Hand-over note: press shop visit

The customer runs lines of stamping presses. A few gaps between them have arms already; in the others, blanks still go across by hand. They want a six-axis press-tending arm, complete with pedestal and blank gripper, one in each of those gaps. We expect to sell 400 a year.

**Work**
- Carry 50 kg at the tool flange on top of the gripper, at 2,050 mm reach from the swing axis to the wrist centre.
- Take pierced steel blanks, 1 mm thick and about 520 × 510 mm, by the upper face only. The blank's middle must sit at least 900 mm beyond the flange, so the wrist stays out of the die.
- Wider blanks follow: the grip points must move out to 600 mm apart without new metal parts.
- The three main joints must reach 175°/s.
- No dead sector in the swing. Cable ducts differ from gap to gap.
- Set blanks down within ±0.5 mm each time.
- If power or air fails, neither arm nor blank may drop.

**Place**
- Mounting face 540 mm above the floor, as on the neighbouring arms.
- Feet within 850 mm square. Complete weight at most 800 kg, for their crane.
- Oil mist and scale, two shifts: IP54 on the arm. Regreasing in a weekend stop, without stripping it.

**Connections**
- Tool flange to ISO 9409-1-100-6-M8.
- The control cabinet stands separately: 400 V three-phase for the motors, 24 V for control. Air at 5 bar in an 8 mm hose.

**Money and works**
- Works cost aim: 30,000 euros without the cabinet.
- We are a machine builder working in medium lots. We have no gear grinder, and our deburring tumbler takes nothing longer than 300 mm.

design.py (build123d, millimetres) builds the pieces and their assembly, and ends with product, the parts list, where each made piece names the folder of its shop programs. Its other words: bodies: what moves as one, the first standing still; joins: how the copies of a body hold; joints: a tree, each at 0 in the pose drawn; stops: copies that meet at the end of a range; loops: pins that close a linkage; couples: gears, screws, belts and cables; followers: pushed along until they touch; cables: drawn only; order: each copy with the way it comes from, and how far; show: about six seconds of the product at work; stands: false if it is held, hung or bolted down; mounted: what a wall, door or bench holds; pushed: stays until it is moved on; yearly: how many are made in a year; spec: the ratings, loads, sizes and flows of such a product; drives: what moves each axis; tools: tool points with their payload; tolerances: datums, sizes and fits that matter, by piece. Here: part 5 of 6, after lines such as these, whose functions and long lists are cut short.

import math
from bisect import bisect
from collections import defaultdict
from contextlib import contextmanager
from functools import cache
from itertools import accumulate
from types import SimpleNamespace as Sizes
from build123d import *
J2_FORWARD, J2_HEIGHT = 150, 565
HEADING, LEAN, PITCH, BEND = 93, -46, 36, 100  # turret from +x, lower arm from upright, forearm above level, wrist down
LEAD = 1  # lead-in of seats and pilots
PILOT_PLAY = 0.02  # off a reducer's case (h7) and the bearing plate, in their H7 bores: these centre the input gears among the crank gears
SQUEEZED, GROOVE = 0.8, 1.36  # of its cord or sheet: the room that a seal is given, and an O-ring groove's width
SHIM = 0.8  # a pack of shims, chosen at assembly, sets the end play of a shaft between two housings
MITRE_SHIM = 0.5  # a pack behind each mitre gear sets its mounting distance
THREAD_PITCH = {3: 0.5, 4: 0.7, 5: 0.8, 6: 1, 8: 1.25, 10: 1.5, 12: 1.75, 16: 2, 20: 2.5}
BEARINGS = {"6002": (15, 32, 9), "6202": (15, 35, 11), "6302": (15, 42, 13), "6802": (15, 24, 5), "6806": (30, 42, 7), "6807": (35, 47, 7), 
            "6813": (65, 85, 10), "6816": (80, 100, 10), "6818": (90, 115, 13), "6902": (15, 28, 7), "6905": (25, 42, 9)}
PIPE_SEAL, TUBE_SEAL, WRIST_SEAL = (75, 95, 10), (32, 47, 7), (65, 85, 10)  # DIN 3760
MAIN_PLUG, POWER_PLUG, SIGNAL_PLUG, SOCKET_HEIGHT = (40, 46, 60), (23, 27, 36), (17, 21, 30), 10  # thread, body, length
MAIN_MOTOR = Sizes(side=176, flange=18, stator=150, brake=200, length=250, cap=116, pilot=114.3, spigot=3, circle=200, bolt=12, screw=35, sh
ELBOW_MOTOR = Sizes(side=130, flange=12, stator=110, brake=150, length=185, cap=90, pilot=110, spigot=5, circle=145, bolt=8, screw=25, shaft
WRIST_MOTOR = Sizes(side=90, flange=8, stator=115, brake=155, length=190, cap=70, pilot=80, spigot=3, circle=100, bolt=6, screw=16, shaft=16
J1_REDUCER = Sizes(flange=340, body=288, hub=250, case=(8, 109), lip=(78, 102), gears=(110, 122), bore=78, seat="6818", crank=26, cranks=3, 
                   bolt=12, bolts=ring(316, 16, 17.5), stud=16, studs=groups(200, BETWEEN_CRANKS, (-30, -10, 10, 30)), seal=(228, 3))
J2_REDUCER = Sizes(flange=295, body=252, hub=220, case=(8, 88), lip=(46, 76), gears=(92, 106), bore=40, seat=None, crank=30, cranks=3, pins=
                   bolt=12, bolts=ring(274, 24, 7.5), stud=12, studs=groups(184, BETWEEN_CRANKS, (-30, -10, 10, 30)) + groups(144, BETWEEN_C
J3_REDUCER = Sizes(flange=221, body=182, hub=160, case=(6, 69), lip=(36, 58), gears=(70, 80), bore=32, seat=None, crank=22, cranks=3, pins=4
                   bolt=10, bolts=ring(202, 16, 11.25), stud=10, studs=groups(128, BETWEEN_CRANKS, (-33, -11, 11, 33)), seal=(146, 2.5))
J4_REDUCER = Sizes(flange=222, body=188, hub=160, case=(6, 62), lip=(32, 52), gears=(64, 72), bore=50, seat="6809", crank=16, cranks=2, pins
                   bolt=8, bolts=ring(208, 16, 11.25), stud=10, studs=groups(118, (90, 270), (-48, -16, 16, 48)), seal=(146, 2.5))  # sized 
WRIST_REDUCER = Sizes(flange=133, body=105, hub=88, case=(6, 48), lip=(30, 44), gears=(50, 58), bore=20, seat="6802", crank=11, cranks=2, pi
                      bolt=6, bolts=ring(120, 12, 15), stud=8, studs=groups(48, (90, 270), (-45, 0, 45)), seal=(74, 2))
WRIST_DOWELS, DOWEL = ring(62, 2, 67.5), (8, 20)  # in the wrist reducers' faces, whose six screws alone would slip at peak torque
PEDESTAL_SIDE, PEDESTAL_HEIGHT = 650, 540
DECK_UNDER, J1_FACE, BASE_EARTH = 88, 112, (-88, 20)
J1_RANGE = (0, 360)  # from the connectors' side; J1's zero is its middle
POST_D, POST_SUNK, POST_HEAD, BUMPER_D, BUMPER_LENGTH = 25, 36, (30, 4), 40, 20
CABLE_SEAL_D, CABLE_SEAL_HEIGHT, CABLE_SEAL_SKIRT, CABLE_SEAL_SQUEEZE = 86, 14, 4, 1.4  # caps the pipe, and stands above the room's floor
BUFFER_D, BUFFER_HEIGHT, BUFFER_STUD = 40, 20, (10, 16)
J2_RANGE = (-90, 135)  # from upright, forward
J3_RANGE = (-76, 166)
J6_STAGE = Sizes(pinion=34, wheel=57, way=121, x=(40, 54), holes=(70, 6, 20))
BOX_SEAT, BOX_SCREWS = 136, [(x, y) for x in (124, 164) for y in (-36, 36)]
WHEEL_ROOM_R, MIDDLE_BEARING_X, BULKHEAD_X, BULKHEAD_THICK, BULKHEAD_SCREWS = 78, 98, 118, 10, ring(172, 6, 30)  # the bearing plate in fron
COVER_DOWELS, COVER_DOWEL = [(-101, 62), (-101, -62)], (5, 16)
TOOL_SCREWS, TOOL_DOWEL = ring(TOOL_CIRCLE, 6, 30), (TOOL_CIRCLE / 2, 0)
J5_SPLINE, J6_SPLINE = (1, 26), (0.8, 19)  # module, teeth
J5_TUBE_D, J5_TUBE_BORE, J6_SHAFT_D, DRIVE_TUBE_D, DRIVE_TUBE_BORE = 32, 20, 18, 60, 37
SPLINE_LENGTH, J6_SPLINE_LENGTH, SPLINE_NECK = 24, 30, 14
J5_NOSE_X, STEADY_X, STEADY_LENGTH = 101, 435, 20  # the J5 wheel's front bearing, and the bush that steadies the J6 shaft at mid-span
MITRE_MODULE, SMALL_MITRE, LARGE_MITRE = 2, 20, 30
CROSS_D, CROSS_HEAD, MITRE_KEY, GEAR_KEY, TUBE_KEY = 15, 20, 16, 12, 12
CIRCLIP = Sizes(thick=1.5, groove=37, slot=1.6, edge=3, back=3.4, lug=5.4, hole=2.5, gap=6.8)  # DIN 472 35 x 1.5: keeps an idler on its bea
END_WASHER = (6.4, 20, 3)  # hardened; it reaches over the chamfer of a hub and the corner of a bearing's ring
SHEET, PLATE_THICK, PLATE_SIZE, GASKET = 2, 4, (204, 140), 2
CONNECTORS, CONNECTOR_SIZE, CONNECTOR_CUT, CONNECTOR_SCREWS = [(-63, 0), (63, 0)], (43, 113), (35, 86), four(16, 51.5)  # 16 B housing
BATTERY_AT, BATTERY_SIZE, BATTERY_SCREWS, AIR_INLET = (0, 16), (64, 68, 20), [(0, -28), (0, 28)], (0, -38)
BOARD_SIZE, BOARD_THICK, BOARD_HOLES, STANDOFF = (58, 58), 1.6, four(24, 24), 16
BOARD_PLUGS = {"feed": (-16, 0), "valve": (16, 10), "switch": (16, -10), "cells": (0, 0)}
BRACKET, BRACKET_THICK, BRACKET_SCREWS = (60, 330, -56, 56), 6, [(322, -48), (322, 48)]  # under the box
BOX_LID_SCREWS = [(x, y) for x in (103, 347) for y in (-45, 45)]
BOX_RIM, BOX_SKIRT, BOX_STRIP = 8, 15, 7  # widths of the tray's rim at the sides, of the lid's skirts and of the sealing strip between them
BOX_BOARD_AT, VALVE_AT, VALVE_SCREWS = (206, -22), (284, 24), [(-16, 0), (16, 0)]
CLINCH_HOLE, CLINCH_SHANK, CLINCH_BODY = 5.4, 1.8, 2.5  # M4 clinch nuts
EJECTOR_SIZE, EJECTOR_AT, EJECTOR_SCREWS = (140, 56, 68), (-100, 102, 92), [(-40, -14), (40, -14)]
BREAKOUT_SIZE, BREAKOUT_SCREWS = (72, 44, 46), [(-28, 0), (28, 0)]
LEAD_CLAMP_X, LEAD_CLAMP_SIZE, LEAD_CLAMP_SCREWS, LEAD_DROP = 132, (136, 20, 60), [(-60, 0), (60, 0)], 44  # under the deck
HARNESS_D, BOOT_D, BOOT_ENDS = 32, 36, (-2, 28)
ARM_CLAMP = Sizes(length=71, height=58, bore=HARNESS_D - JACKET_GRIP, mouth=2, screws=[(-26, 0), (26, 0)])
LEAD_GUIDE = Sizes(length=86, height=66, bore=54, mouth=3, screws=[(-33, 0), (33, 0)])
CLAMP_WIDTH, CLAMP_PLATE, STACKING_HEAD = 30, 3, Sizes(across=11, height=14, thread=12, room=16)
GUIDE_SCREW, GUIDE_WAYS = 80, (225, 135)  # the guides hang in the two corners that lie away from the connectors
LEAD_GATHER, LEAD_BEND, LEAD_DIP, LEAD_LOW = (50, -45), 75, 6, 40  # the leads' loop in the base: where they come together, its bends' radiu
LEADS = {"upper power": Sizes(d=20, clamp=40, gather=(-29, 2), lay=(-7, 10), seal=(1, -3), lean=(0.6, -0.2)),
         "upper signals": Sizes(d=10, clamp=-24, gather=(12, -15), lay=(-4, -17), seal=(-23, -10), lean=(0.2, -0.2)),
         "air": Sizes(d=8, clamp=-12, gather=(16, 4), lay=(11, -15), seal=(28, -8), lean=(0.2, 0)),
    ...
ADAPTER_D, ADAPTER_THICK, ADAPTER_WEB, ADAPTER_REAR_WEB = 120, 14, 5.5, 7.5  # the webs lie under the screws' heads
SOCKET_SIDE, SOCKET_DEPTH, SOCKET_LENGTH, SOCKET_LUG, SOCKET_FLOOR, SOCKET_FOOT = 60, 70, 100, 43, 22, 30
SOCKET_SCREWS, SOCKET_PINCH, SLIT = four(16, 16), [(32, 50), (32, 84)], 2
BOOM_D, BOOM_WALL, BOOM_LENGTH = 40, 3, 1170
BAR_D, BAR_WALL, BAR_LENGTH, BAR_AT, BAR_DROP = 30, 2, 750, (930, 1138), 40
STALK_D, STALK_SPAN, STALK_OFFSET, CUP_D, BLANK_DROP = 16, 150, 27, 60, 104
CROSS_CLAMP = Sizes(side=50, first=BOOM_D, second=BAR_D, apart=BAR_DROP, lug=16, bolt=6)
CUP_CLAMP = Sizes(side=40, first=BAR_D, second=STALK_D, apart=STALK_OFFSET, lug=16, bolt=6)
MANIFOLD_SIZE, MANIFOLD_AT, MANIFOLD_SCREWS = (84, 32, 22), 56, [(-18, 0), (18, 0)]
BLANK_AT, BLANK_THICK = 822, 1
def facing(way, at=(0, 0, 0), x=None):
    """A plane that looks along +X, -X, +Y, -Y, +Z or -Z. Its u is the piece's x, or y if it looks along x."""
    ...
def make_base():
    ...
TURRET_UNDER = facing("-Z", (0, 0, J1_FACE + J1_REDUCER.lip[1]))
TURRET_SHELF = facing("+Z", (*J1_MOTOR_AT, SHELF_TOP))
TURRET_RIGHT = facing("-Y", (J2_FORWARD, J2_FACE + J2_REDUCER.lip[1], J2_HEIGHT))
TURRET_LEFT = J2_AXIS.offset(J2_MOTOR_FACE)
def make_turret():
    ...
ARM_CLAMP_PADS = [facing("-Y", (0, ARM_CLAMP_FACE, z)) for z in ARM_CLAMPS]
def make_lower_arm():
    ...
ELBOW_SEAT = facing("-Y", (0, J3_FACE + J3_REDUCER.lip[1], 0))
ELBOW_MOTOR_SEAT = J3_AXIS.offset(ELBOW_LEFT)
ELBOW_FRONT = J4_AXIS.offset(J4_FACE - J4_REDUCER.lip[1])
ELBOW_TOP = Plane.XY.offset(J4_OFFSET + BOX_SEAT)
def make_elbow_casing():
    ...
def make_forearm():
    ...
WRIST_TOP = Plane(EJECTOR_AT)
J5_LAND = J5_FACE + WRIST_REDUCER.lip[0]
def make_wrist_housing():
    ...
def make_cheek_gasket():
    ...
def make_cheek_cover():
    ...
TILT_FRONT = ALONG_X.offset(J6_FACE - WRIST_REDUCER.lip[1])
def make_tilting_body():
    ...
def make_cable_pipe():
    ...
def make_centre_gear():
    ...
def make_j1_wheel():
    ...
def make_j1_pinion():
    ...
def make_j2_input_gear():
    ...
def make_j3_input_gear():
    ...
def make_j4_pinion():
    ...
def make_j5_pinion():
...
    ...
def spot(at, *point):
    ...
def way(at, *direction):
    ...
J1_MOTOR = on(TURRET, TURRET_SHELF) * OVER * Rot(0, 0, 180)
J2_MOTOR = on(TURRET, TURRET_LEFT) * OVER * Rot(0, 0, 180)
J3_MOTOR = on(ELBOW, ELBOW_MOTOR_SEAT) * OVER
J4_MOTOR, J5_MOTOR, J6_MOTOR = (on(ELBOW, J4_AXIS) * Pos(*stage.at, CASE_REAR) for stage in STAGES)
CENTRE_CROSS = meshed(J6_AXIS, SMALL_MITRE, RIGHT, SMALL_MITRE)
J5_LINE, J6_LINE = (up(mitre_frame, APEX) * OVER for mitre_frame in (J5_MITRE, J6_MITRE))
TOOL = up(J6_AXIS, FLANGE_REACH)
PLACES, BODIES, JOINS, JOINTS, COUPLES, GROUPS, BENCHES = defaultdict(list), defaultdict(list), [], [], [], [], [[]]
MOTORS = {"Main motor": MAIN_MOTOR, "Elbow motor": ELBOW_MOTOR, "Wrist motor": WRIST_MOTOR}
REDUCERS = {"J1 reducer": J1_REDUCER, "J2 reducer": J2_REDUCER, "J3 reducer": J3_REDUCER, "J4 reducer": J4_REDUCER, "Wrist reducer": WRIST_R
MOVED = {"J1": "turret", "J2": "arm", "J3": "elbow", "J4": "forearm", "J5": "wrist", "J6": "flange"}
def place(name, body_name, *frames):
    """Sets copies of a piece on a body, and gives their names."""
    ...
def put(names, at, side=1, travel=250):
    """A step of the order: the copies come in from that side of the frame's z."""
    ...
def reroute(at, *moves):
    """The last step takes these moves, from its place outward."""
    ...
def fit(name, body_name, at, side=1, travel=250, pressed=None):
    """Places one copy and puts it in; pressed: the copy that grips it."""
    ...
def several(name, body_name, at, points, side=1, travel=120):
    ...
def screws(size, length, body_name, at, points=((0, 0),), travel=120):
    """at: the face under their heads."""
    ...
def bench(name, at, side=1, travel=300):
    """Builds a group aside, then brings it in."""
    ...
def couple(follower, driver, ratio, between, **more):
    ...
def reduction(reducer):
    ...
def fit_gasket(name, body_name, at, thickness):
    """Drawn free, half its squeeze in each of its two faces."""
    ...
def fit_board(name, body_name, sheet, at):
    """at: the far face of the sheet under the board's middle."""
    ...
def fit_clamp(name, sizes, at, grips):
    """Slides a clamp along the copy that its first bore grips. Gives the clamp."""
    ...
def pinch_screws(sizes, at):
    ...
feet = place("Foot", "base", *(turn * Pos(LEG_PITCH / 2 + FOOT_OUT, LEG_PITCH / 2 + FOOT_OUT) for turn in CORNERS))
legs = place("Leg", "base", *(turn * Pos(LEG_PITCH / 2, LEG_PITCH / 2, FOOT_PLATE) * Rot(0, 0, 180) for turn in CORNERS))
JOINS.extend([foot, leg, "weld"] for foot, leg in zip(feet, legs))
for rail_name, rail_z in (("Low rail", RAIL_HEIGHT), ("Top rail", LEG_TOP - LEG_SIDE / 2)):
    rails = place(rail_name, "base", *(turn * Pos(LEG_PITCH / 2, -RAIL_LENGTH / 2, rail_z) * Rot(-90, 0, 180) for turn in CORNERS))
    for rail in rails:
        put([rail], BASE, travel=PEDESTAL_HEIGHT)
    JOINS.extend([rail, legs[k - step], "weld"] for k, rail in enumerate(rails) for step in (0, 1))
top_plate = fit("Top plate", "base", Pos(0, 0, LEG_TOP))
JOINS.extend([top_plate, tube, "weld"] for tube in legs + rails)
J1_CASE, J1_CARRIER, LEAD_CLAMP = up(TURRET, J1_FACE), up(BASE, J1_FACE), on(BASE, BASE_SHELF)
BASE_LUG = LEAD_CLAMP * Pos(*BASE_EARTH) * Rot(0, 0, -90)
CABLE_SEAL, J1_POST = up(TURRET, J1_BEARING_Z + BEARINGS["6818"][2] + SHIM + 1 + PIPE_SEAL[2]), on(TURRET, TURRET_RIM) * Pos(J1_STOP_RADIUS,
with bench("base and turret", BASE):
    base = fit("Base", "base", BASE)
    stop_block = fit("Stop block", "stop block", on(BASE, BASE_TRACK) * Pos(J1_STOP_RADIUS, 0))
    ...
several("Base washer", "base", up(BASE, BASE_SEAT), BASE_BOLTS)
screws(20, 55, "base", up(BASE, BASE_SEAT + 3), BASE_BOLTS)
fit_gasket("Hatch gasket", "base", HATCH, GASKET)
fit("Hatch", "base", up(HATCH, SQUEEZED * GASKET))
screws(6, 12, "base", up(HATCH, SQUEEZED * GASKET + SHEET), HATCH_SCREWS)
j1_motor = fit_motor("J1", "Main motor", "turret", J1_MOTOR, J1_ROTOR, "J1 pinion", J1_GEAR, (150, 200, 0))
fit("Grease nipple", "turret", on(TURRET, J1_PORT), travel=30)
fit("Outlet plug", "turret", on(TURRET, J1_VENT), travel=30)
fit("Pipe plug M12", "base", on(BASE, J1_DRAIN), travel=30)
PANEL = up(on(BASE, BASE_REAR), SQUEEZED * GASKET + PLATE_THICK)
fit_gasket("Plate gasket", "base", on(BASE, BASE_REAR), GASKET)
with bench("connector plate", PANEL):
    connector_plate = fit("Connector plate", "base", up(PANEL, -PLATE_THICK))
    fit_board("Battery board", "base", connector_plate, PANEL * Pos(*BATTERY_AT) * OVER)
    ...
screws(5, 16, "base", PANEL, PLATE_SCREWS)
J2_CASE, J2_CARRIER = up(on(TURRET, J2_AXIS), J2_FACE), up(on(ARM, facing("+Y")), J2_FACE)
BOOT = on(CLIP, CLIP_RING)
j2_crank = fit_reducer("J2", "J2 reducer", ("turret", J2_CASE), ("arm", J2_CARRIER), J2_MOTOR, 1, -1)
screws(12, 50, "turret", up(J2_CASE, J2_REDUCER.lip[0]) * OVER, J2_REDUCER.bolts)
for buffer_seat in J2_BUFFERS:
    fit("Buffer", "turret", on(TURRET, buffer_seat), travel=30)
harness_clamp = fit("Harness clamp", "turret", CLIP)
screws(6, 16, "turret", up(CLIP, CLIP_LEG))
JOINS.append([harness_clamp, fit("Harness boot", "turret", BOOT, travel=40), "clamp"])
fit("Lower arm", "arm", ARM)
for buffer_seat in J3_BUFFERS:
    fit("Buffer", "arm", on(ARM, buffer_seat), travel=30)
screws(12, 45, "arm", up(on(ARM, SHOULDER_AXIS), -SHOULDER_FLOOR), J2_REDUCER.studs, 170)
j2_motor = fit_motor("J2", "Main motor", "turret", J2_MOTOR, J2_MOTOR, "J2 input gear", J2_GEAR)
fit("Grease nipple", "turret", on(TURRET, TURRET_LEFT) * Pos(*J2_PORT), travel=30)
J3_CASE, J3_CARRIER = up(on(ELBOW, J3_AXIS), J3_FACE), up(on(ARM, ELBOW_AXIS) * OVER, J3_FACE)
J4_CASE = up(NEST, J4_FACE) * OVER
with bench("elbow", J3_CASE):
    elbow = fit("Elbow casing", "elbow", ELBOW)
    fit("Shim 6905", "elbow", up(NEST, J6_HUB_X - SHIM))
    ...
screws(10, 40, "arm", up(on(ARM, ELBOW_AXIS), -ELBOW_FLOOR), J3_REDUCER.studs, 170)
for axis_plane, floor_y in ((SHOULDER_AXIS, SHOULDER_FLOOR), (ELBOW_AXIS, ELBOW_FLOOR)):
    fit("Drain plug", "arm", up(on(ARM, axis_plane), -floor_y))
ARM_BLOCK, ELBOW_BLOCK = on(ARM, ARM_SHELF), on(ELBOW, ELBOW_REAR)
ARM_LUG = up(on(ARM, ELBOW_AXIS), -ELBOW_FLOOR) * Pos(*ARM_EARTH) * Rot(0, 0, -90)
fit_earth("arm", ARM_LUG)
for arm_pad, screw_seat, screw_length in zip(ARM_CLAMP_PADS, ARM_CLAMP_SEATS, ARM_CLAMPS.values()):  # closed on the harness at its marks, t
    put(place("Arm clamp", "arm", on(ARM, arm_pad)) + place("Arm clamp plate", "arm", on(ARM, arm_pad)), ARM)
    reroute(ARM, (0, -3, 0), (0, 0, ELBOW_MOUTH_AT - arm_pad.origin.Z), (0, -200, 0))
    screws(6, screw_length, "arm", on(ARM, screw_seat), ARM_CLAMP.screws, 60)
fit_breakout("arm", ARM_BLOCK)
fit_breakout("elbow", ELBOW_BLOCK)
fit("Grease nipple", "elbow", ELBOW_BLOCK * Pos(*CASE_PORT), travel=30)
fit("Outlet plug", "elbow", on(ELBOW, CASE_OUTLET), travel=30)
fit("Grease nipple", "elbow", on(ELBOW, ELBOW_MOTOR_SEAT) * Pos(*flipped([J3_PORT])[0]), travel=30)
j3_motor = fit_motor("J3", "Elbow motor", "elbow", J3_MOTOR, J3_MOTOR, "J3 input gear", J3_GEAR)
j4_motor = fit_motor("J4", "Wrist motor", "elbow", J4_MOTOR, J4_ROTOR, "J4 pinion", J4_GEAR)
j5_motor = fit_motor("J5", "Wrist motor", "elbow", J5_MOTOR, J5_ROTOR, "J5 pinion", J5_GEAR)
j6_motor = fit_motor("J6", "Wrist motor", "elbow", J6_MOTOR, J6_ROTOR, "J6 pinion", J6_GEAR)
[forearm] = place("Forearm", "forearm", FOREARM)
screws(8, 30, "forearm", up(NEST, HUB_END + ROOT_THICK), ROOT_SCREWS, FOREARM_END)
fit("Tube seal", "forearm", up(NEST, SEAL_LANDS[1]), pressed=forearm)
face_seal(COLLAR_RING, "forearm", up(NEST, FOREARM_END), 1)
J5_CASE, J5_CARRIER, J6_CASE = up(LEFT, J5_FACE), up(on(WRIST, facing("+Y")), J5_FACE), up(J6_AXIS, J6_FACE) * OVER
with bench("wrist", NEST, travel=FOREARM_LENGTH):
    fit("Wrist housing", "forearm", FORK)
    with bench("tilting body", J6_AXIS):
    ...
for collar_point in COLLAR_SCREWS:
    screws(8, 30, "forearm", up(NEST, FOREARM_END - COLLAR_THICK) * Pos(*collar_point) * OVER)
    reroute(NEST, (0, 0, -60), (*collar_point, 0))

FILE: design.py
couple("right idler", "centre cheek gear", -1, [right_idler, centre_cheek_gear])
couple("right cross", "right idler", -1, [right_gear, right_idler])
couple("J6 shaft", "right cross", 1, [shaft_mitre, right_mitre])
LOOPS = [{"between": bodies, "at": spot(at, r, 0, z), "axis": way(at, 0, 0, 1)} for bodies, at, r, z in (
    (["centre cross", "centre cheek gear"], CENTRE_CROSS, CROSS_D / 2 + 1, GEAR_KEY_Z),
    (["J5 tube", "J5 wheel"], J5_LINE, J5_SPLINE[0] * J5_SPLINE[1] / 2, J5_SPLINE_X + SPLINE_LENGTH / 2), (["J6 shaft", "J6 wheel"], J6_LINE, J6_SPLINE[0] * J6_SPLINE[1] / 2, J6_STAGE.x[1]))]

# ---------------------------------------------------------------- box and ejector
BOX, EJECTOR = up(on(ELBOW, ELBOW_TOP), BRACKET_THICK), on(FORK, WRIST_TOP)
with bench("box", BOX):
    tray = fit("Box tray", "elbow", BOX)
    fit_board("Tool board", "elbow", tray, BOX * Pos(*BOX_BOARD_AT))
    lips = up(BOX, BOX_TOP - 2 * SHEET)
    for under, nut_points, inward in ((BOX * Pos(*VALVE_AT), VALVE_SCREWS, 0), (lips, BOX_LID_SCREWS[:2], 20), (lips, BOX_LID_SCREWS[2:], -20)):
        JOINS.extend([nut, tray, "press"] for nut in several("Clinch nut", "elbow", under * OVER, nut_points, travel=20))
        if inward:  # through the tray's opening, then under its lip
            reroute(BOX, (0, 0, -5), (inward, 0, 0), (0, 0, 120))
    fit("Valve", "elbow", BOX * Pos(*VALVE_AT, SHEET))
    screws(4, 20, "elbow", BOX * Pos(*VALVE_AT, SHEET + 14), VALVE_SCREWS)
    fit("Box bracket", "elbow", up(BOX, -BRACKET_THICK), -1)
    screws(5, 8, "elbow", up(BOX, SHEET), BRACKET_SCREWS, 30)
screws(6, 20, "elbow", up(BOX, SHEET), BOX_SCREWS, 40)
for wall_plane in (TRAY_REAR, TRAY_FRONT):
    fit("Gland nut", "elbow", up(on(BOX, wall_plane), -SHEET) * OVER, travel=20)
    fit("Gland", "elbow", on(BOX, wall_plane), travel=40)
fit_gasket("Box seal", "elbow", up(BOX, BOX_TOP - SHEET), GASKET)
JOINS.append(["Box seal-1", tray, "glue"])
fit("Box cover", "elbow", up(BOX, SQUEEZED * GASKET))
several("Button screw", "elbow", up(BOX, BOX_TOP + SQUEEZED * GASKET), BOX_LID_SCREWS)
fit("Ejector", "forearm", EJECTOR)
screws(5, 20, "forearm", up(EJECTOR, 10), EJECTOR_SCREWS)

# ---------------------------------------------------------------- tool
SOCKET = up(TOOL, ADAPTER_THICK)
MANIFOLDS, ACROSS_BOOM = [on(SOCKET, side) for side in SOCKET_SIDES], facing("-Y", x=(0, 0, 1))
STALKS = []
with bench("boom socket", TOOL):
    boom_socket = fit("Boom socket", "flange", SOCKET)
    fit("Adapter plate", "flange", TOOL, -1)
    screws(6, 20, "flange", on(TOOL, ADAPTER_REAR), SOCKET_SCREWS)
screws(8, 20, "flange", up(TOOL, ADAPTER_WEB), TOOL_SCREWS, 160)
for manifold_at in MANIFOLDS:
    fit("Manifold", "flange", manifold_at)
    screws(4, 20, "flange", up(manifold_at, 15), MANIFOLD_SCREWS)
with bench("boom", TOOL, travel=120):
    boom = fit("Boom", "flange", up(SOCKET, SOCKET_FLOOR))
    for bar_z, outward in zip(BAR_AT, (-1, 1)):
        cross_at = on(up(TOOL, bar_z), ACROSS_BOOM)
        bar_at = on(TOOL, facing("+X", (0, -BAR_DROP, bar_z)))
        cross_clamp = fit_clamp("Cross clamp", CROSS_CLAMP, cross_at, boom)
        cross_tube = fit("Cross tube", "flange", up(bar_at, -BAR_LENGTH / 2), travel=BAR_LENGTH)
        JOINS.append([cross_clamp, cross_tube, "clamp"])
        pinch_screws(CROSS_CLAMP, cross_at)
        for hand in (-1, 1):
            clamp_at = TOOL * Plane((hand * STALK_SPAN, -BAR_DROP, bar_z), (hand, 0, 0), (0, 0, outward)).location
            STALKS.append(on(TOOL, facing("+Y", (hand * STALK_SPAN, -BLANK_DROP, bar_z + outward * STALK_OFFSET))))
            cup_clamp = fit_clamp("Cup clamp", CUP_CLAMP, clamp_at, cross_tube)
            stalk = place("Stalk", "flange", STALKS[-1]) + place("Cup", "flange", STALKS[-1])
            put(stalk, STALKS[-1], -1, 120)
            JOINS.append([cup_clamp, stalk[0], "clamp"])
            pinch_screws(CUP_CLAMP, clamp_at)
        for end_at in (bar_at, bar_at * OVER):
            fit("Tube plug", "flange", up(end_at, BAR_LENGTH / 2), travel=30, pressed=cross_tube)
    fit("Boom plug", "flange", up(SOCKET, SOCKET_FLOOR + BOOM_LENGTH), travel=30, pressed=boom)
JOINS.append([boom_socket, boom, "clamp"])
screws(8, 45, "flange", up(on(SOCKET, SOCKET_PINCHED), -9), SOCKET_PINCH)
fit("Blank", "flange", on(TOOL * Pos(0, -BLANK_DROP, BLANK_AT), ACROSS_BOOM), travel=40)

# ================================================================ the list of pieces
YELLOW, DARK, BLACK = "#f2b705 paint", "#26282b paint", "black paint"
MADE = [("cast iron", DARK, ["Base"]),
        ("ductile iron", YELLOW, ["Turret", "Lower arm"]),
        ("aluminium A356", YELLOW, ["Elbow casing", "Forearm", "Wrist housing", "Cheek cover", "Tilting body"]),
        ("aluminium 6061-T6", YELLOW, ["Forearm hub"]),
        ("aluminium 6061-T6", BLACK, ["J6 ring"]),
        ("aluminium 6061-T6", "aluminium", ["Bearing plate", "Adapter plate", "Boom socket", "Cross clamp", "Cup clamp", "Boom", "Cross tube", "Box bracket"]),
        ("case-hardening steel 16MnCr5", "steel", ["Centre gear", "J1 wheel", "J1 pinion", "J2 input gear", "J3 input gear", "J4 pinion", "J5 pinion", "J6 pinion", "J4 drive tube", "J5 wheel", "J6 wheel",
                                                   "Cheek gear", "Idler", "J5 input shaft", "J6 input gear"]),
        ("alloy steel 42CrMo4", "steel", ["J5 tube", "J6 shaft", "Cross shaft"]),
        ("alloy steel 42CrMo4", "blackened steel", ["Tool flange", "Stop post"]),
        ("steel C45", "steel", ["Cable pipe", "Cartridge", "Shaft spacer", "Tube spacer", "Idler pin"]),
        ("steel C45", "blackened steel", ["Stop block"]),
        ("mild steel S235", DARK, ["Foot", "Leg", "Low rail", "Top rail", "Top plate"]),
        ("steel DC01", DARK, ["Connector plate", "Hatch", "Box tray", "Box cover"]),
        ("rubber NBR", "black rubber", ["Plate gasket", "Cheek gasket", "Hatch gasket"]),
        ("FR4", "green plastic", ["Battery board", "Tool board"])]
PIECES = {name: {"folder": name.lower().replace(" ", "_"), "material": material, "finish": finish} for material, finish, names in MADE for name in names}
PIECES["Blank"] = {"bought": "pierced steel blank, the work of the press line", "material": "steel DC01", "finish": "blackened steel", "prop": True}


def thread(size, at, start, end, male=False, pitch=None):
    return {"male": male, "d": size, "pitch": pitch or THREAD_PITCH[size], "from": spot(at, 0, 0, start), "to": spot(at, 0, 0, end)}


def buy(name, title, material, finish, grams=None, threads=()):
    PIECES[name] = {"bought": title, "material": material, "finish": finish} | ({"grams": round(grams, 1)} if grams else {}) | ({"threads": list(threads)} if threads else {})


HERE = Location()
for (kind, motor), rating, holds, grams in zip(MOTORS.items(), ("4.5 kW 26 N m 20 A", "2.7 kW 12 N m 10 A", "1 kW 4 N m 4 A"), (35, 16, 5), (24000, 12000, 4500)):
    title = f"AC servo motor 400 V {rating}, to 4500 rpm, flange {motor.side}, with shaft seal, 24 V holding brake of {holds} N m, thermal protector and absolute encoder"
    sockets = [thread(plug[0], face.location, 0, SOCKET_HEIGHT, True, 1) for face, plug in zip(motor_sockets(motor), (motor.plug, SIGNAL_PLUG))]
    buy(f"{kind} housing", title, "aluminium", BLACK, 0.28 * grams, sockets)
    buy(f"{kind} winding", title, "copper", "copper", 0.39 * grams)
    buy(f"{kind} rotor", title, "steel", "steel", 0.21 * grams, [thread(motor.draw, HERE, motor.reach, motor.reach - 3 * motor.draw)])
    buy(f"{kind} bearing", title, "steel", "steel")
    buy(f"{kind} brake", title, "steel", "zinc steel", 0.09 * grams)
    buy(f"{kind} encoder", title, "FR4", "green plastic", 0.006 * grams)
for (kind, reducer), rated, grams in zip(REDUCERS.items(), (1960, 3100, 1225, 490, 245), (50000, 40000, 14000, 14600, 3800)):
    title = f"cycloidal reducer {rated} N m, {reducer.flange} across, {reduction(reducer):.3g}:1, with main bearings and rotary shaft seal" + ", for a tilting moment of 1760 N m" * (reducer is J4_REDUCER)
    buy(f"{kind} case", title, "steel", "blackened steel", 0.29 * grams)
    buy(f"{kind} carrier", title, "steel", "steel", 0.4 * grams, [thread(reducer.stud, Pos(*p), 0, 1.5 * reducer.stud + 4) for p in reducer.studs])
    buy(f"{kind} crank", title, "steel", "steel")
    buy(f"{kind} disc", title, "steel", "steel", 0.08 * grams)
    buy(f"{kind} bearing", title, "steel", "steel", 0.03 * grams)
    buy(f"{kind} seal", title, "rubber NBR", "black rubber", 0.003 * grams)
for name in PLACES:
    size = name.split()[-1]
    if name.startswith("Screw"):
        PIECES[name] = {"bought": f"ISO4762 {size}", "finish": "blackened steel"}
    elif name.startswith("O-ring"):
        PIECES[name] = {"bought": f"ORING {size}"}
    elif name.startswith("Key"):
        buy(name, f"parallel key DIN6885 A {size}", "steel C45", "steel")
    elif name.startswith(("Inner ring", "Outer ring")):
        buy(name, "ball bearing {}, {} x {} x {}".format(size, *BEARINGS[size]), "bearing steel 100Cr6", "steel")
for name, title in (("Countersunk screw", "ISO10642 M5x16"), ("Button screw", "ISO7380 M4x8"), ("Set screw", "ISO4026 M5x8"), ("Base washer", "ISO7089 M20"), ("Inlet nut", "ISO4035 M8"), ("Cover dowel", "ISO2338 {}x{}".format(*COVER_DOWEL)), ("Dowel", "ISO2338 {}x{}".format(*DOWEL)),
                    ("Standoff", f"STANDOFF M3x{STANDOFF}")):
    PIECES[name] = {"bought": title}
for name, sizes in (("Pipe seal", PIPE_SEAL), ("Tube seal", TUBE_SEAL), ("Wrist seal", WRIST_SEAL)):
    buy(name, "rotary shaft seal {} x {} x {}, type A".format(*sizes), "rubber NBR", "black rubber")
for name, (size, _, _), use in (("Main power plug", MAIN_PLUG, "8 poles 70 A"), ("Power plug", POWER_PLUG, "8 poles 30 A"), ("Encoder plug", SIGNAL_PLUG, "12 poles")):
    buy(name, f"keyed round plug M{size}, {use}", "zinc", "black plastic", size**2 / 12, [thread(size, HERE, 0, SOCKET_HEIGHT + 1, pitch=1)])
buy("Small mitre", f"mitre gear m{MITRE_MODULE} z{SMALL_MITRE}, hardened and lapped in pairs, keyed bore 15", "steel", "steel")
buy("Large mitre", f"mitre gear m{MITRE_MODULE} z{LARGE_MITRE}, hardened and lapped in pairs, keyed bore 15", "steel", "steel")
buy("Hollow mitre", f"mitre gear m{MITRE_MODULE} z{LARGE_MITRE}, hardened and lapped in pairs, keyed bore 30, with a bearing seat in its toe", "steel", "steel", threads=[thread(5, SET_SCREW.location, 0, -8)])
for name, sizes in (("Diamond pin", DOWEL), ("Cover diamond pin", COVER_DOWEL)):
    buy(name, "diamond locating pin {} x {}, hardened and ground, shank m6, head f6".format(*sizes), "steel", "steel")
buy("End washer", "hardened washer {} x {} x {}, 45 HRC".format(*END_WASHER), "steel C45", "blackened steel")
buy("Circlip", f"bore circlip DIN 472 {BEARINGS['6202'][1]} x {CIRCLIP.thick}, groove {CIRCLIP.groove} x {CIRCLIP.slot}", "spring steel", "blackened steel")
buy("Mitre shim", f"shim rings 15 x 21, a pack of about {MITRE_SHIM}", "steel", "steel")
buy("Tube shim", f"shim rings 30 x 36, a pack of about {MITRE_SHIM}", "steel", "steel")
buy("Steady bush", f"PTFE-lined plain bush {J6_SHAFT_D} x {J5_TUBE_BORE} x {STEADY_LENGTH}", "phosphor bronze", "bronze")
for size in (8, 12):
    buy(f"Pipe plug M{size}", f"socket pipe plug M{size}, with sealant on its thread", "steel", "zinc steel", threads=[thread(size, HERE, 0, -size, True)])
buy("Grease nipple", "grease nipple M6, DIN 71412 A", "steel", "zinc steel", 3, [thread(6, HERE, 0, -5.5, True)])
buy("Drain plug", "screw plug M10 with sealing ring", "steel", "zinc steel", 8, [thread(10, HERE, 0, -8, True)])
buy("Outlet plug", "screw plug M6 with sealing ring", "steel", "zinc steel", 3, [thread(6, HERE, 0, -5.5, True)])
buy("Toothed washer", "serrated lock washer DIN6798 A M6", "steel", "zinc steel")
buy("Earth lug", "crimp ring terminal M6 for 4 mm2, DIN 46234", "copper", "tin")
for size in ("6818", "6905", "6002"):
    buy(f"Shim {size}", f"shim rings {BEARINGS[size][1] - 8} x {BEARINGS[size][1]}, a pack of about {SHIM}", "steel", "steel")
buy("Bumper", f"urethane buffer sleeve {BUMPER_D} x {POST_D} x {BUMPER_LENGTH}", "TPU", "#e8b830 plastic", 18)
buy("Buffer", f"urethane stop buffer {BUFFER_D} x {BUFFER_HEIGHT}, 95 Shore A, on a steel plate with an M{BUFFER_STUD[0]} stud", "TPU", "black rubber", 60, [thread(BUFFER_STUD[0], HERE, 0, -BUFFER_STUD[1], True)])
buy("Connector", "heavy connector 16 B, bulkhead housing with two levers, gasket and earth terminal, keyed modular insert with contacts to 70 A, and hood", "aluminium", "grey paint", 520)
buy("Battery box", "sealed battery box with four AA cells of 1.5 V", "ABS", "black plastic", 130)
buy("Air inlet", "push-in bulkhead fitting M8 for 8 mm tube, 10 bar", "brass", "nickel", 25, [thread(8, HERE, 0, -12, True)])
buy("Box seal", f"self-adhesive foam rubber strip {BOX_STRIP} x {GASKET}", "rubber NBR", "black rubber", 3)
buy("Gland", "cable gland M25, with a rubber insert drilled for its leads and hoses", "PA6", "black plastic", 20, [thread(25, HERE, 0, -9, True, 1.5)])
buy("Gland nut", "lock nut M25 for a cable gland", "PA6", "black plastic", 4, [thread(25, HERE, 0, 5, pitch=1.5)])
buy("Clinch nut", "self-clinching nut M4", "steel", "zinc steel", 1, [thread(4, HERE, -CLINCH_SHANK, CLINCH_BODY)])
buy("Boom plug", f"ribbed plug for {BOOM_D} tube", "LDPE", "grey plastic", 6)  # the ribs of these plugs are drawn as a plain shank
buy("Tube plug", f"ribbed plug for {BAR_D} tube", "LDPE", "white plastic", 4)
buy("Valve", "twin solenoid valve 2 x 3/2, 24 V 2 W, one normally open and one normally closed", "aluminium", "grey plastic", 160)
buy("Ejector", "vacuum ejector with non-return valve, blow-off port, silencer, filter and 24 V vacuum switch", "PA6", "#26282b plastic", 520)
buy("Breakout", "moulded harness breakout block", "PA6", "black plastic", 150)
buy("Manifold", "vacuum manifold, four ports with push-in fittings", "aluminium", "black paint", 130)
buy("Harness clamp", f"rubber-lined harness clamp {BOOT_D} on a flat leg", "steel", BLACK, 80)
buy("Harness boot", f"moulded harness breakout boot, three leads into a {HARNESS_D} sleeve", "PA6", "black plastic", 25)
buy("Lead clamp", "two-part strain relief clamp for seven leads", "PA6", "black plastic", 120)
buy("Lead guide", f"block clamp DIN 3015-1 size 6, smooth bore {LEAD_GUIDE.bore}, with cover plate", "PP", "black plastic", 130)
ARM_CLAMP_TITLE = f"block clamp DIN 3015-1 size 5, ribbed bore {HARNESS_D}, with plate and two M6 stacking bolts"
buy("Arm clamp", ARM_CLAMP_TITLE, "PP", "black plastic")
buy("Arm clamp plate", ARM_CLAMP_TITLE, "steel", "zinc steel", threads=[thread(6, Pos(*p), 0, STACKING_HEAD.thread) for p in ARM_CLAMP.screws])
buy("Cable seal", f"slit cable grommet {CABLE_SEAL_D} for seven leads", "rubber NBR", "black rubber")
buy("Cup", "bellows suction cup 60 on a stalk", "rubber NBR", "black rubber", 25)
buy("Stalk", "bellows suction cup 60 on a stalk", "aluminium", "aluminium", 55)

def pilot_bores(*seats):
    """seats: the face at a bore's mouth, and the bore's diameter."""
    return {"features": [{"at": spot(face.location, 0, 0, -3 * LEAD), "d": d, "size": "H7"} for face, d in seats]}


TOLERANCES = {"Turret": pilot_bores((TURRET_UNDER, J1_REDUCER.body), (TURRET_RIGHT, J2_REDUCER.body), (TURRET_SHELF, MAIN_MOTOR.pilot), (TURRET_LEFT, MAIN_MOTOR.pilot)),
              "Elbow casing": pilot_bores((ELBOW_SEAT, J3_REDUCER.body), (ELBOW_FRONT, J4_REDUCER.body), (ELBOW_MOTOR_SEAT, ELBOW_MOTOR.pilot)),
              "Wrist housing": pilot_bores((facing("+Y", (0, J5_LAND, 0)), WRIST_REDUCER.body)),
              "Tilting body": pilot_bores((TILT_FRONT, WRIST_REDUCER.body)),
              "Bearing plate": {"features": [{"at": [0, 0, BULKHEAD_X + BULKHEAD_THICK / 2], "d": J4_REDUCER.body - PILOT_PLAY, "size": "js6"}]}}

# ================================================================ axes and drives
# name, parent, child, frame, direction, range from the pose, motor, rated and peak N m, degrees a second
AXES = [("J1", "base", "turret", J1_CARRIER, (0, 0, 1), [end - HEADING for end in J1_RANGE], j1_motor, 1960, 4000, 175),
        ("J2", "turret", "arm", J2_CASE, (0, 0, 1), [end - LEAN for end in J2_RANGE], j2_motor, 3100, 6000, 175),
        ("J3", "arm", "elbow", J3_CASE, (0, 0, -1), [end - PITCH - LEAN for end in J3_RANGE], j3_motor, 1225, 2800, 175),
        ("J4", "elbow", "forearm", J4_CASE, (0, 0, -1), (-360, 360), j4_motor, 250, 600, 250),
        ("J5", "forearm", "wrist", J5_CASE, (0, 0, 1), (-125 - BEND, 125 - BEND), j5_motor, 245, 600, 250),
        ("J6", "wrist", "flange", J6_CASE, (0, 0, -1), (-360, 360), j6_motor, 190, 450, 355)]
# The ranges are the bare arm's; with this boom on, the controller also keeps the tool off the arm, the pedestal and the floor
# J1 to J3 have buffered stops beyond their ranges; J4 to J6 are limited by the controller.
MAIN_JOINTS = [{"name": name, "type": "hinge", "on": parent, "moves": child, "at": spot(at, 0, 0, 0), "axis": way(at, *direction), "range": list(span),
                "after": {other: 0 for other in MOVED if other != name}} for name, parent, child, at, direction, span, *_ in AXES]
DRIVES = [{"joint": name, "by": motor[:2], "rated": rated, "peak": peak, "speed": speed, "brake": True} for name, *_, motor, rated, peak, speed in AXES]
DRIVES[4]["with"], DRIVES[5]["with"] = "J4", "J5"


def pose(swing, lean, pitch, roll, bend, seconds):
    """The flange rolls back what the forearm rolls, so that the blank stays level."""
    return {"move": {"J1": swing, "J2": lean - LEAN, "J3": pitch - PITCH + lean - LEAN, "J4": roll, "J5": bend - BEND, "J6": -roll}, "seconds": seconds}


SHOW = [pose(-10, -25, 0, 0, 0, 1.2), pose(-50, 5, 0, 90, -35, 1.0), pose(-85, 30, -8, 0, -8, 0.9), pose(-85, 33, -14, 0, -14, 0.4), pose(-40, -20, 0, 90, -35, 0.9), pose(45, -20, 0, 90, 35, 0.9),
        pose(85, 30, -8, 0, -8, 0.9)]

# ================================================================ cables and air lines
LINKS = {"base": BASE, "turret": TURRET, "arm": ARM, "elbow": ELBOW, "forearm": FORK, "wrist": WRIST, "flange": TOOL}


def cable(d, start, end, finish="black rubber", **stretches):
    """start, end: (body, frame), with the frame's z pointing along the cable, away from its terminal. stretches: the points on each link, in that link's frame, or the frame of a clamp that holds the cable along its z."""
    stops = [start, *((link, p if isinstance(p, Location) else (LINKS[link] * Pos(*p)).position) for link, points in stretches.items() for p in points), (end[0], end[1] * OVER)]
    spots = [p.position if isinstance(p, Location) else p for _, p in stops]
    ways = [None, *(((b - a).normalized() * (c - b).length + (c - b).normalized() * (b - a).length).normalized() for a, b, c in zip(spots, spots[1:], spots[2:])), None]
    ways = [way(p, 0, 0, 1) if isinstance(p, Location) else along for (_, p), along in zip(stops, ways)]
    return {"d": d, "finish": finish, "through": [[link, [round(v, 2) for v in p], [round(v, 4) for v in along]] for (link, _), p, along in zip(stops, spots, ways)]}


def loop_frame(guide, turn, z):
    """On the leads' level bend through a guide, so many degrees past it."""
    return on(BASE * Rot(0, 0, guide) * Pos(LEAD_BEND * math.sqrt(2), 0, z) * Rot(0, 0, -turn), facing("-Y", (LEAD_BEND, 0, 0), (-1, 0, 0)))


GUIDE_Z = DECK_UNDER - LEAD_GUIDE.height / 2
GATHER = on(BASE * Pos(*LEAD_GATHER, DECK_UNDER - LEAD_DROP) * Rot(0, 0, GUIDE_WAYS[0]), facing("+X", x=(0, -1, 0)))
J1_LOOP = [*(loop_frame(GUIDE_WAYS[0], turn, GUIDE_Z) for turn in (-45, 0, 45)),
           *(loop_frame(GUIDE_WAYS[1], turn, GUIDE_Z) for turn in (-45, 0)),
           *(loop_frame(GUIDE_WAYS[1], turn, GUIDE_Z - fallen * (GUIDE_Z - LEAD_LOW)) * Rot(-LEAD_DIP, 0, 0) for turn, fallen in ((45, 0.25), (90, 0.75))),
           *(on(BASE * Pos(0, LEAD_BEND, LEAD_LOW + LEAD_BEND) * Rot(-turn, 0, 0), facing("-Y", (0, 0, -LEAD_BEND), (-1, 0, 0))) for turn in (0, 45)),
           up(BASE, LEAD_LOW + LEAD_BEND) * Rot(0, 0, sum(J1_RANGE) / 2)]


def riser(name, start, end, tunnel, head, room, finish="black rubber"):
    """A lead through J1. It is free to twist from the clamp under the deck, round the base through both guides and up the pipe, to the seal in the turret. Its own points: in the tunnel, at the pipe's head, and beyond the seal."""
    lead = LEADS[name]
    loop = [GATHER * Pos(*lead.gather), *(frame * Pos(*lead.lay) for frame in J1_LOOP)]
    return cable(lead.d, start, end, finish, base=[*tunnel, on(LEAD_CLAMP, facing("+Y", (lead.clamp, 0, LEAD_DROP))), *loop], turret=[*head, on(CABLE_SEAL, lead_in_seal(lead)), *room])


def insert(k, u, v):
    """A place on the back of a base connector."""
    return "base", PANEL * Pos(CONNECTORS[k][0] + u, CONNECTORS[k][1] + v, -HOOD_INSERT) * OVER


def plug(body_name, at, motor, k):
    """The back of a motor's power (0) or encoder (1) plug."""
    return body_name, up(on(at, motor_sockets(motor)[k]), (motor.plug, SIGNAL_PLUG)[k][2])


def port(body_name, at, side, *point):
    return body_name, on(at, facing(side, point))


LUG_END = (LUG_LENGTH, 0, LUG_BARREL / 2 + 0.5)
BLOCK_U, BLOCK_V, BLOCK_TOP = BREAKOUT_SIZE[0] / 2, BREAKOUT_SIZE[1] / 2, BREAKOUT_SIZE[2]
BATTERY_BOARD, TOOL_BOARD, VALVE = PANEL * Pos(*BATTERY_AT) * OVER, BOX * Pos(*BOX_BOARD_AT), BOX * Pos(*VALVE_AT, SHEET)
BOARD_TOP, MANIFOLD_END, STALK_TOP = STANDOFF + BOARD_THICK, MANIFOLD_SIZE[0] / 2, STALK_LENGTH + 14
REAR_GLAND_AT, FRONT_GLAND_AT = (up(on(BOX, wall_plane), GLAND_LENGTH) for wall_plane in (TRAY_REAR, TRAY_FRONT))

# The cabinet, which is left out, feeds all rails through the two base connectors; its two-channel stop chain drops the servo contactors and the brake supply.
#   400 V three-phase from six servo drivers, first connector: J1 and J2 20 A (50 A peak), J3 10 A (30 A), J4 to J6 4 A (12 A) each, by the power leads, each with its earth.
#     J1 and J2 have 4 mm2 cores and 70 A plugs, J3 1.5 mm2 and J4 to J6 0.75 mm2 with 30 A plugs.
#   Earth, first connector: to a screw in the base, to one in the lower arm, and through the motors' flanges to turret and elbow. The cabinet fuses every rail.
#   24 V 6 A from the brake outputs, first connector: one pair in each power lead, to the spring brake in each motor.
#   5 V 2 A and a serial line to each driver, second connector: the six encoders, by the encoder leads.
#   6 V 0.2 mA from the battery box, through the battery board's diode to the second connector: the encoders' turn counters.
#   24 V 1 A, two outputs and one input, second connector: the tool board, and from it the valve's two coils and the ejector's vacuum switch.
#   Air at 5 bar from the inlet: the valve's normally open half, then the ejector, whose vacuum reaches the cups through its non-return valve and the manifolds. Without power it goes on sucking, and without air
#     the non-return valve keeps the vacuum; the normally closed half blows the blank off. Hoses are drawn as cables, and valve, ejector and manifolds without their passages
# The harness is threaded from the elbow downward; its leads end in crimped modules, 34 x 15, which pass the pipe one by one and clip into the base connectors.
# The leads through J1 are PUR robot cable rated for a torsion of 360 degrees a metre either way, and a PU air hose. They lie loose and greased in guides and pipe, and their clamp is closed
#   with J1 at the middle of its range and no twist in them
# The harness has an abrasion sleeve of woven polyamide. Its service loop runs from the boot across J2's axis to the first clamp; from there on it is fast to the lower arm
CABLES = [
    riser("upper power", insert(0, 0, -28), port("turret", BOOT, "-Z", 0, -7, BOOT_ENDS[0]),
          [(257, -54, 46)], [(-21, 7, 196)], [(43, -44, 340)]),
    riser("upper signals", insert(1, -6, -20), port("turret", BOOT, "-Z", 12, 3, BOOT_ENDS[0]),
          [(256, 40, 51)], [(-19, -15, 219)], [(-7, -26, 327)]),
    riser("air", port("base", PANEL, "-Z", *AIR_INLET, -12), port("turret", BOOT, "-Z", -13, 1, BOOT_ENDS[0]),
          [(257, 6, 42)], [(19, -13, 218)], [(65, -34, 345)], "blue plastic"),
    riser("J1 power", insert(0, 0, 0), plug("turret", J1_MOTOR, MAIN_MOTOR, 0),
          [(256, -42, 61)], [(1, 19, 223)], [(43, 135, 383), (42, 211, 394), (18, 299, 414), (-55, 346, 487)]),
    riser("J2 power", insert(0, 0, 20), plug("turret", J2_MOTOR, MAIN_MOTOR, 0),
          [(256, -31, 72)], [(9, 5, 227)], [(80, 126, 367), (95, 153, 357), (126, 206, 356)]),
    riser("J1 encoder", insert(1, 6, -8), plug("turret", J1_MOTOR, MAIN_MOTOR, 1),
          [(257, 52, 57)], [(16, 24, 220)], [(3, 97, 374), (-8, 177, 414), (-34, 244, 464), (-72, 266, 537)]),
    riser("J2 encoder", insert(1, 6, 8), plug("turret", J2_MOTOR, MAIN_MOTOR, 1),
          [(255, 59, 65)], [(26, 7, 233)], [(52, 95, 331), (85, 193, 314), (134, 276, 391)]),
    cable(HARNESS_D, port("turret", BOOT, "+Z", 0, 0, BOOT_ENDS[1]), port("arm", ARM_BLOCK, "-Y", 0, -BLOCK_V, 28),  # harness: round J2 and up the lower arm
          turret=[(70, -254, 307), (82, -286, 323), (118, -329, 382), (135, -333, 420), (151, -322, 469), (J2_FORWARD, -262, J2_HEIGHT)],
          arm=[on(on(ARM, pad), clamp_bore(ARM_CLAMP)) for pad in ARM_CLAMP_PADS]),
    cable(4, insert(0, 8, 36), port("base", BASE_LUG, "+X", *LUG_END), "#9ab52a plastic",  # earth of the base
          base=[(320, -30, 118), (250, 40, 96), (190, 68, 66), (160, 82, 74)]),
    cable(4, port("arm", ARM_BLOCK, "+Y", -22, BLOCK_V, 16), port("arm", ARM_LUG, "+X", *LUG_END), "#9ab52a plastic",  # earth of the lower arm
          arm=[(-24, -152, 830)]),
    cable(3, port("base", BATTERY_BOARD, "+Z", *BOARD_PLUGS["feed"], BOARD_TOP), insert(1, 0, 30),  # battery feed
          base=[(345, 0, 104), (345, 48, 108)]),
    cable(24, port("arm", ARM_BLOCK, "+Z", 10, 6, BLOCK_TOP), port("elbow", ELBOW_BLOCK, "-X", -BLOCK_U, -8, 28),  # power and encoder leads of J3 to J6, in a loop that lasts for J3's range
          arm=[(7, -253, 783), (-25, -318, 824)], elbow=[(-72, -286, 184), (-21, -181, 215)]),
    cable(16, port("arm", ARM_BLOCK, "+Z", -12, -6, BLOCK_TOP), ("elbow", REAR_GLAND_AT),  # tool signals and air, to the box
          arm=[(-24, -272, 800)], elbow=[(-99, -253, 6), (-173, -180, 9), (-219, -92, -16), (-231, 13, 2), (-235, 78, 76), (-200, 99, 198), (-151, 48, 319), (-96, 2, 363)]),
    cable(11, port("elbow", ELBOW_BLOCK, "+Z", 17, 13, BLOCK_TOP), plug("elbow", J3_MOTOR, ELBOW_MOTOR, 0),  # J3 power
          elbow=[(-86, 33, 127), (-112, 85, 88), (-97, 200, 71), (-53, 320, 50), (1, 311, 11)]),
    cable(6, port("elbow", ELBOW_BLOCK, "+Z", 6, 16, BLOCK_TOP), plug("elbow", J3_MOTOR, ELBOW_MOTOR, 1),  # J3 encoder
          elbow=[(-91, 19, 123), (-122, 80, 80), (-101, 200, 56), (-60, 294, 33), (-28, 294, 8)]),
    cable(8, port("elbow", ELBOW_BLOCK, "+Z", 16, 2, BLOCK_TOP), plug("elbow", J4_MOTOR, WRIST_MOTOR, 0),  # J4 power
          elbow=[(-122, 24, 160), (-251, 8, 150), (-285, 123, 153)]),
    cable(8, port("elbow", ELBOW_BLOCK, "+Z", 14, -12, BLOCK_TOP), plug("elbow", J5_MOTOR, WRIST_MOTOR, 0),  # J5 power
          elbow=[(-120, 17, 185), (-234, 8, 175), (-265, 42, 220)]),
    cable(8, port("elbow", ELBOW_BLOCK, "+Z", -10, -12, BLOCK_TOP), plug("elbow", J6_MOTOR, WRIST_MOTOR, 0),  # J6 power
          elbow=[(-118, -14, 184), (-241, -11, 162), (-265, -25, 223)]),
    cable(6, port("elbow", ELBOW_BLOCK, "+Z", 4, 4, BLOCK_TOP), plug("elbow", J4_MOTOR, WRIST_MOTOR, 1),  # J4 encoder
          elbow=[(-123, 32, 152), (-215, 15, 182), (-256, 56, 166)]),
    cable(6, port("elbow", ELBOW_BLOCK, "+Z", 2, -12, BLOCK_TOP), plug("elbow", J5_MOTOR, WRIST_MOTOR, 1),  # J5 encoder
          elbow=[(-120, 2, 185), (-223, 4, 184), (-246, 22, 224)]),
    cable(6, port("elbow", ELBOW_BLOCK, "+Z", -12, 2, BLOCK_TOP), plug("elbow", J6_MOTOR, WRIST_MOTOR, 1),  # J6 encoder
          elbow=[(-120, -18, 170), (-220, -35, 181), (-245, -54, 221)]),
    cable(5, port("elbow", REAR_GLAND_AT, "-Z", -4, 0, 0), port("elbow", TOOL_BOARD, "+Z", *BOARD_PLUGS["feed"], BOARD_TOP),  # tool signals
          elbow=[(81, 25, 356), (140, 8, 360), (180, -16, 356)]),
    cable(8, port("elbow", REAR_GLAND_AT, "-Z", 3, 0, 0), port("elbow", VALVE, "-X", -VALVE_SIZE[0] / 2, 0, 26), "blue plastic",  # air to the valve
          elbow=[(129, 30, 349), (170, 28, 343)]),
    cable(3, port("elbow", TOOL_BOARD, "+Z", *BOARD_PLUGS["valve"], BOARD_TOP), port("elbow", VALVE, "+Z", -28, 0, VALVE_SIZE[2]),  # valve coils
          elbow=[(226, -8, 364), (246, 14, 374)]),
    cable(4, port("elbow", TOOL_BOARD, "+Z", *BOARD_PLUGS["switch"], BOARD_TOP), port("elbow", FRONT_GLAND_AT, "-Z", -4, 0, 0),  # vacuum switch
          elbow=[(240, -32, 360), (344, -33, 372)]),
    cable(8, port("elbow", VALVE, "+Z", 0, 0, VALVE_SIZE[2]), port("elbow", FRONT_GLAND_AT, "-Z", 3, 0, 0), "blue plastic",  # air from the valve
          elbow=[(298, 5, 389), (319, -12, 391), (352, -25, 376)]),
    cable(4, port("elbow", VALVE, "+Z", 26, 0, VALVE_SIZE[2]), port("elbow", FRONT_GLAND_AT, "-Z", -2, 5, 0), "blue plastic",  # blow-off air from the valve
          elbow=[(312, 13, 373), (322, -20, 378), (348, -31, 378)]),
    cable(4, port("elbow", VALVE, "-Y", 16, -VALVE_SIZE[1] / 2, 26), port("elbow", FRONT_GLAND_AT, "-Z", -2, -5, 0), "blue plastic",  # the valve's exhaust, out of the box
          elbow=[(308, -14, 350), (346, -27.5, 366.5)]),
    cable(16, ("elbow", FRONT_GLAND_AT), port("forearm", EJECTOR, "-Y", -56, -EJECTOR_SIZE[1] / 2, 40),  # the ejector's air, the blow-off air and the vacuum switch's cable, in one sleeve that lasts for J4's range; the valve's exhaust hose ends in it
          elbow=[(477, -51, 312), (492, -60, 284), (568, -97, 221)], forearm=[(-330, -126, 11), (-218, -148, 0), (-125, -139, 34), (-62, -99, 105), (-95, -30, 146)]),
    cable(8, port("forearm", EJECTOR, "+X", EJECTOR_SIZE[0] / 2, 0, 30), port("flange", MANIFOLDS[1], "+Z", -30, 0, MANIFOLD_SIZE[2]),  # vacuum, in a loop that lasts for the ranges of J5 and J6 together
          forearm=[(100, 125, 110), (245, 180, 30)], wrist=[(85, 190, 260), (200, 165, 210), (235, 120, 60)]),
    cable(6, port("flange", MANIFOLDS[1], "+X", MANIFOLD_END, 10, 11), port("flange", MANIFOLDS[0], "+X", MANIFOLD_END, -10, 11), "#c0281e plastic",  # vacuum, across to the second manifold
          flange=[(31, -20, 148), (0, -28, 162), (-31, -20, 148)]),
    cable(2.5, port("base", BATTERY_BOARD, "+Z", *BOARD_PLUGS["cells"], 0), port("base", BATTERY_BOARD, "+Z", *BOARD_PLUGS["cells"], BOARD_TOP), "#c0281e plastic",  # cells, round the board's edge
          base=[(383, 0, 84), (382, 0, 63), (372, 0, 52), (356, 0, 63), (364, 0, 86)]),
    cable(6, port("flange", MANIFOLDS[0], "+X", MANIFOLD_END, 0, 11), ("flange", up(STALKS[0], STALK_TOP)), "#c0281e plastic",  # cup 1
          flange=[(-48, 2, 190), (-85, 6, 289), (-98, 4, 364), (-37, -6, 437), (-53, -8, 524), (-91, -6, 576), (-80, 6, 641), (-86, 41, 769), (-134, 60, 876)]),
    cable(6, port("flange", MANIFOLDS[1], "+X", MANIFOLD_END, 0, 11), ("flange", up(STALKS[1], STALK_TOP)), "#c0281e plastic",  # cup 2
          flange=[(34, 0, 200), (25, 6, 351), (33, -2, 632), (18, 50, 804), (130, 64, 869)]),
    cable(6, port("flange", MANIFOLDS[0], "+X", MANIFOLD_END, 10, 11), ("flange", up(STALKS[2], STALK_TOP)), "#c0281e plastic",  # cup 3
          flange=[(-31, 10, 200), (-23, 16, 349), (-23, 18, 700), (-40, 40, 937), (-123, 64, 1126)]),
    cable(6, port("flange", MANIFOLDS[1], "+X", MANIFOLD_END, -10, 11), ("flange", up(STALKS[3], STALK_TOP)), "#c0281e plastic",  # cup 4
          flange=[(29, 9, 200), (20, 18, 350), (22, 21, 699), (43, 45, 930), (122, 65, 1126)]),
    *(cable(20, port("base", PANEL, "+Z", u, v, HOOD_HEIGHT), port("base", BASE, "-X", 900, u - 60, 11 - PEDESTAL_HEIGHT), "grey rubber",  # from the cabinet
            base=[(590, u - 10, 20), (640, u - 30, -220), (720, u - 50, -470)]) for u, v in CONNECTORS),
]


def copies(name, piece):
    return [at * piece for at in PLACES[name]]


if __name__ == "__main__":
    assembly = Compound(children=[
        *copies("Foot", make_foot()),  # Foot
        *copies("Leg", make_leg()),  # Leg
        *copies("Low rail", make_low_rail()),  # Low rail
        *copies("Top rail", make_top_rail()),  # Top rail
        *copies("Top plate", make_top_plate()),  # Top plate
        *copies("Base", make_base()),  # Base
        *copies("Cable pipe", make_cable_pipe()),  # Cable pipe
        *copies("Turret", make_turret()),  # Turret
        *copies("Centre gear", make_centre_gear()),  # Centre gear
        *copies("J1 wheel", make_j1_wheel()),  # J1 wheel
        *copies("Hatch", make_hatch()),  # Hatch
        *copies("J1 pinion", make_j1_pinion()),  # J1 pinion
        *copies("Plate gasket", make_plate_gasket()),  # Plate gasket
        *copies("Connector plate", make_connector_plate()),  # Connector plate
        *copies("Battery board", make_battery_board()),  # Battery board
        *copies("Stop post", make_stop_post()),  # Stop post
        *copies("Stop block", make_stop_block()),  # Stop block
        *copies("Hatch gasket", make_hatch_gasket()),  # Hatch gasket
        *copies("Bearing plate", make_bearing_plate()),  # Bearing plate
        *copies("Lower arm", make_lower_arm()),  # Lower arm
        *copies("J2 input gear", make_j2_input_gear()),  # J2 input gear
        *copies("Elbow casing", make_elbow_casing()),  # Elbow casing
        *copies("J6 wheel", make_j6_wheel()),  # J6 wheel
        *copies("J5 wheel", make_j5_wheel()),  # J5 wheel
        *copies("J4 drive tube", make_j4_drive_tube()),  # J4 drive tube
        *copies("Forearm hub", make_forearm_hub()),  # Forearm hub
        *copies("J3 input gear", make_j3_input_gear()),  # J3 input gear
        *copies("J4 pinion", make_j4_pinion()),  # J4 pinion
        *copies("J5 pinion", make_j5_pinion()),  # J5 pinion
        *copies("J6 pinion", make_j6_pinion()),  # J6 pinion
        *copies("Forearm", make_forearm()),  # Forearm
        *copies("Wrist housing", make_wrist_housing()),  # Wrist housing
        *copies("Tilting body", make_tilting_body()),  # Tilting body
        *copies("Cross shaft", make_cross_shaft()),  # Cross shaft
        *copies("Shaft spacer", make_shaft_spacer()),  # Shaft spacer
        *copies("Cartridge", make_cartridge()),  # Cartridge
        *copies("J5 tube", make_j5_tube()),  # J5 tube
        *copies("Tube spacer", make_tube_spacer()),  # Tube spacer
        *copies("J6 shaft", make_j6_shaft()),  # J6 shaft
        *copies("J5 input shaft", make_j5_input_shaft()),  # J5 input shaft
        *copies("Cheek gear", make_cheek_gear()),  # Cheek gear
        *copies("J6 input gear", make_j6_input_gear()),  # J6 input gear
        *copies("Idler pin", make_idler_pin()),  # Idler pin
        *copies("Idler", make_idler()),  # Idler
        *copies("Cheek gasket", make_cheek_gasket()),  # Cheek gasket
        *copies("Cheek cover", make_cheek_cover()),  # Cheek cover
        *copies("J6 ring", make_j6_ring()),  # J6 ring
        *copies("Tool flange", make_tool_flange()),  # Tool flange
        *copies("Box tray", make_box_tray()),  # Box tray
        *copies("Tool board", make_tool_board()),  # Tool board
        *copies("Box bracket", make_box_bracket()),  # Box bracket
        *copies("Box cover", make_box_cover()),  # Box cover
        *copies("Boom socket", make_boom_socket()),  # Boom socket
        *copies("Adapter plate", make_adapter_plate()),  # Adapter plate
        *copies("Boom", make_boom()),  # Boom
        *copies("Cross clamp", make_cross_clamp()),  # Cross clamp
        *copies("Cross tube", make_cross_tube()),  # Cross tube

        *copies("Cup clamp", make_cup_clamp()),  # Cup clamp
        *copies("Main motor housing", make_motor_housing(MAIN_MOTOR)),  # Main motor housing
        *copies("Main motor rotor", make_motor_rotor(MAIN_MOTOR)),  # Main motor rotor
        *copies("Main motor bearing", make_motor_bearing(MAIN_MOTOR)),  # Main motor bearing
        *copies("Main motor winding", make_motor_winding(MAIN_MOTOR)),  # Main motor winding
        *copies("Main motor brake", make_motor_brake(MAIN_MOTOR)),  # Main motor brake
        *copies("Main motor encoder", make_motor_encoder(MAIN_MOTOR)),  # Main motor encoder
        *copies("Elbow motor housing", make_motor_housing(ELBOW_MOTOR)),  # Elbow motor housing
        *copies("Elbow motor rotor", make_motor_rotor(ELBOW_MOTOR)),  # Elbow motor rotor
        *copies("Elbow motor bearing", make_motor_bearing(ELBOW_MOTOR)),  # Elbow motor bearing
        *copies("Elbow motor winding", make_motor_winding(ELBOW_MOTOR)),  # Elbow motor winding
        *copies("Elbow motor brake", make_motor_brake(ELBOW_MOTOR)),  # Elbow motor brake
        *copies("Elbow motor encoder", make_motor_encoder(ELBOW_MOTOR)),  # Elbow motor encoder
        *copies("Wrist motor housing", make_motor_housing(WRIST_MOTOR)),  # Wrist motor housing
        *copies("Wrist motor rotor", make_motor_rotor(WRIST_MOTOR)),  # Wrist motor rotor
        *copies("Wrist motor bearing", make_motor_bearing(WRIST_MOTOR)),  # Wrist motor bearing
        *copies("Wrist motor winding", make_motor_winding(WRIST_MOTOR)),  # Wrist motor winding
        *copies("Wrist motor brake", make_motor_brake(WRIST_MOTOR)),  # Wrist motor brake
        *copies("Wrist motor encoder", make_motor_encoder(WRIST_MOTOR)),  # Wrist motor encoder
        *copies("J1 reducer case", make_reducer_case(J1_REDUCER)),  # J1 reducer case
        *copies("J1 reducer carrier", make_reducer_carrier(J1_REDUCER)),  # J1 reducer carrier
        *copies("J1 reducer seal", make_reducer_seal(J1_REDUCER)),  # J1 reducer seal
        *copies("J1 reducer bearing", make_reducer_bearing(J1_REDUCER)),  # J1 reducer bearing
        *copies("J1 reducer disc", make_reducer_disc(J1_REDUCER)),  # J1 reducer disc
        *copies("J1 reducer crank", make_reducer_crank(J1_REDUCER)),  # J1 reducer crank
        *copies("J2 reducer case", make_reducer_case(J2_REDUCER)),  # J2 reducer case
        *copies("J2 reducer carrier", make_reducer_carrier(J2_REDUCER)),  # J2 reducer carrier
        *copies("J2 reducer seal", make_reducer_seal(J2_REDUCER)),  # J2 reducer seal
        *copies("J2 reducer bearing", make_reducer_bearing(J2_REDUCER)),  # J2 reducer bearing
        *copies("J2 reducer disc", make_reducer_disc(J2_REDUCER)),  # J2 reducer disc
        *copies("J2 reducer crank", make_reducer_crank(J2_REDUCER)),  # J2 reducer crank
        *copies("J3 reducer case", make_reducer_case(J3_REDUCER)),  # J3 reducer case
        *copies("J3 reducer carrier", make_reducer_carrier(J3_REDUCER)),  # J3 reducer carrier
        *copies("J3 reducer seal", make_reducer_seal(J3_REDUCER)),  # J3 reducer seal
        *copies("J3 reducer bearing", make_reducer_bearing(J3_REDUCER)),  # J3 reducer bearing
        *copies("J3 reducer disc", make_reducer_disc(J3_REDUCER)),  # J3 reducer disc
        *copies("J3 reducer crank", make_reducer_crank(J3_REDUCER)),  # J3 reducer crank
        *copies("J4 reducer case", make_reducer_case(J4_REDUCER)),  # J4 reducer case
        *copies("J4 reducer carrier", make_reducer_carrier(J4_REDUCER)),  # J4 reducer carrier
        *copies("J4 reducer seal", make_reducer_seal(J4_REDUCER)),  # J4 reducer seal
        *copies("J4 reducer bearing", make_reducer_bearing(J4_REDUCER)),  # J4 reducer bearing
        *copies("J4 reducer disc", make_reducer_disc(J4_REDUCER)),  # J4 reducer disc
        *copies("J4 reducer crank", make_reducer_crank(J4_REDUCER)),  # J4 reducer crank
        *copies("Wrist reducer case", make_reducer_case(WRIST_REDUCER)),  # Wrist reducer case
        *copies("Wrist reducer carrier", make_reducer_carrier(WRIST_REDUCER)),  # Wrist reducer carrier
        *copies("Wrist reducer seal", make_reducer_seal(WRIST_REDUCER)),  # Wrist reducer seal
        *copies("Wrist reducer bearing", make_reducer_bearing(WRIST_REDUCER)),  # Wrist reducer bearing
        *copies("Wrist reducer disc", make_reducer_disc(WRIST_REDUCER)),  # Wrist reducer disc
        *copies("Wrist reducer crank", make_reducer_crank(WRIST_REDUCER)),  # Wrist reducer crank
        *copies("Inner ring 6002", make_inner_ring("6002")),  # Inner ring 6002
        *copies("Outer ring 6002", make_outer_ring("6002")),  # Outer ring 6002
        *copies("Inner ring 6202", make_inner_ring("6202")),  # Inner ring 6202
        *copies("Outer ring 6202", make_outer_ring("6202")),  # Outer ring 6202
        *copies("Inner ring 6302", make_inner_ring("6302")),  # Inner ring 6302
        *copies("Outer ring 6302", make_outer_ring("6302")),  # Outer ring 6302
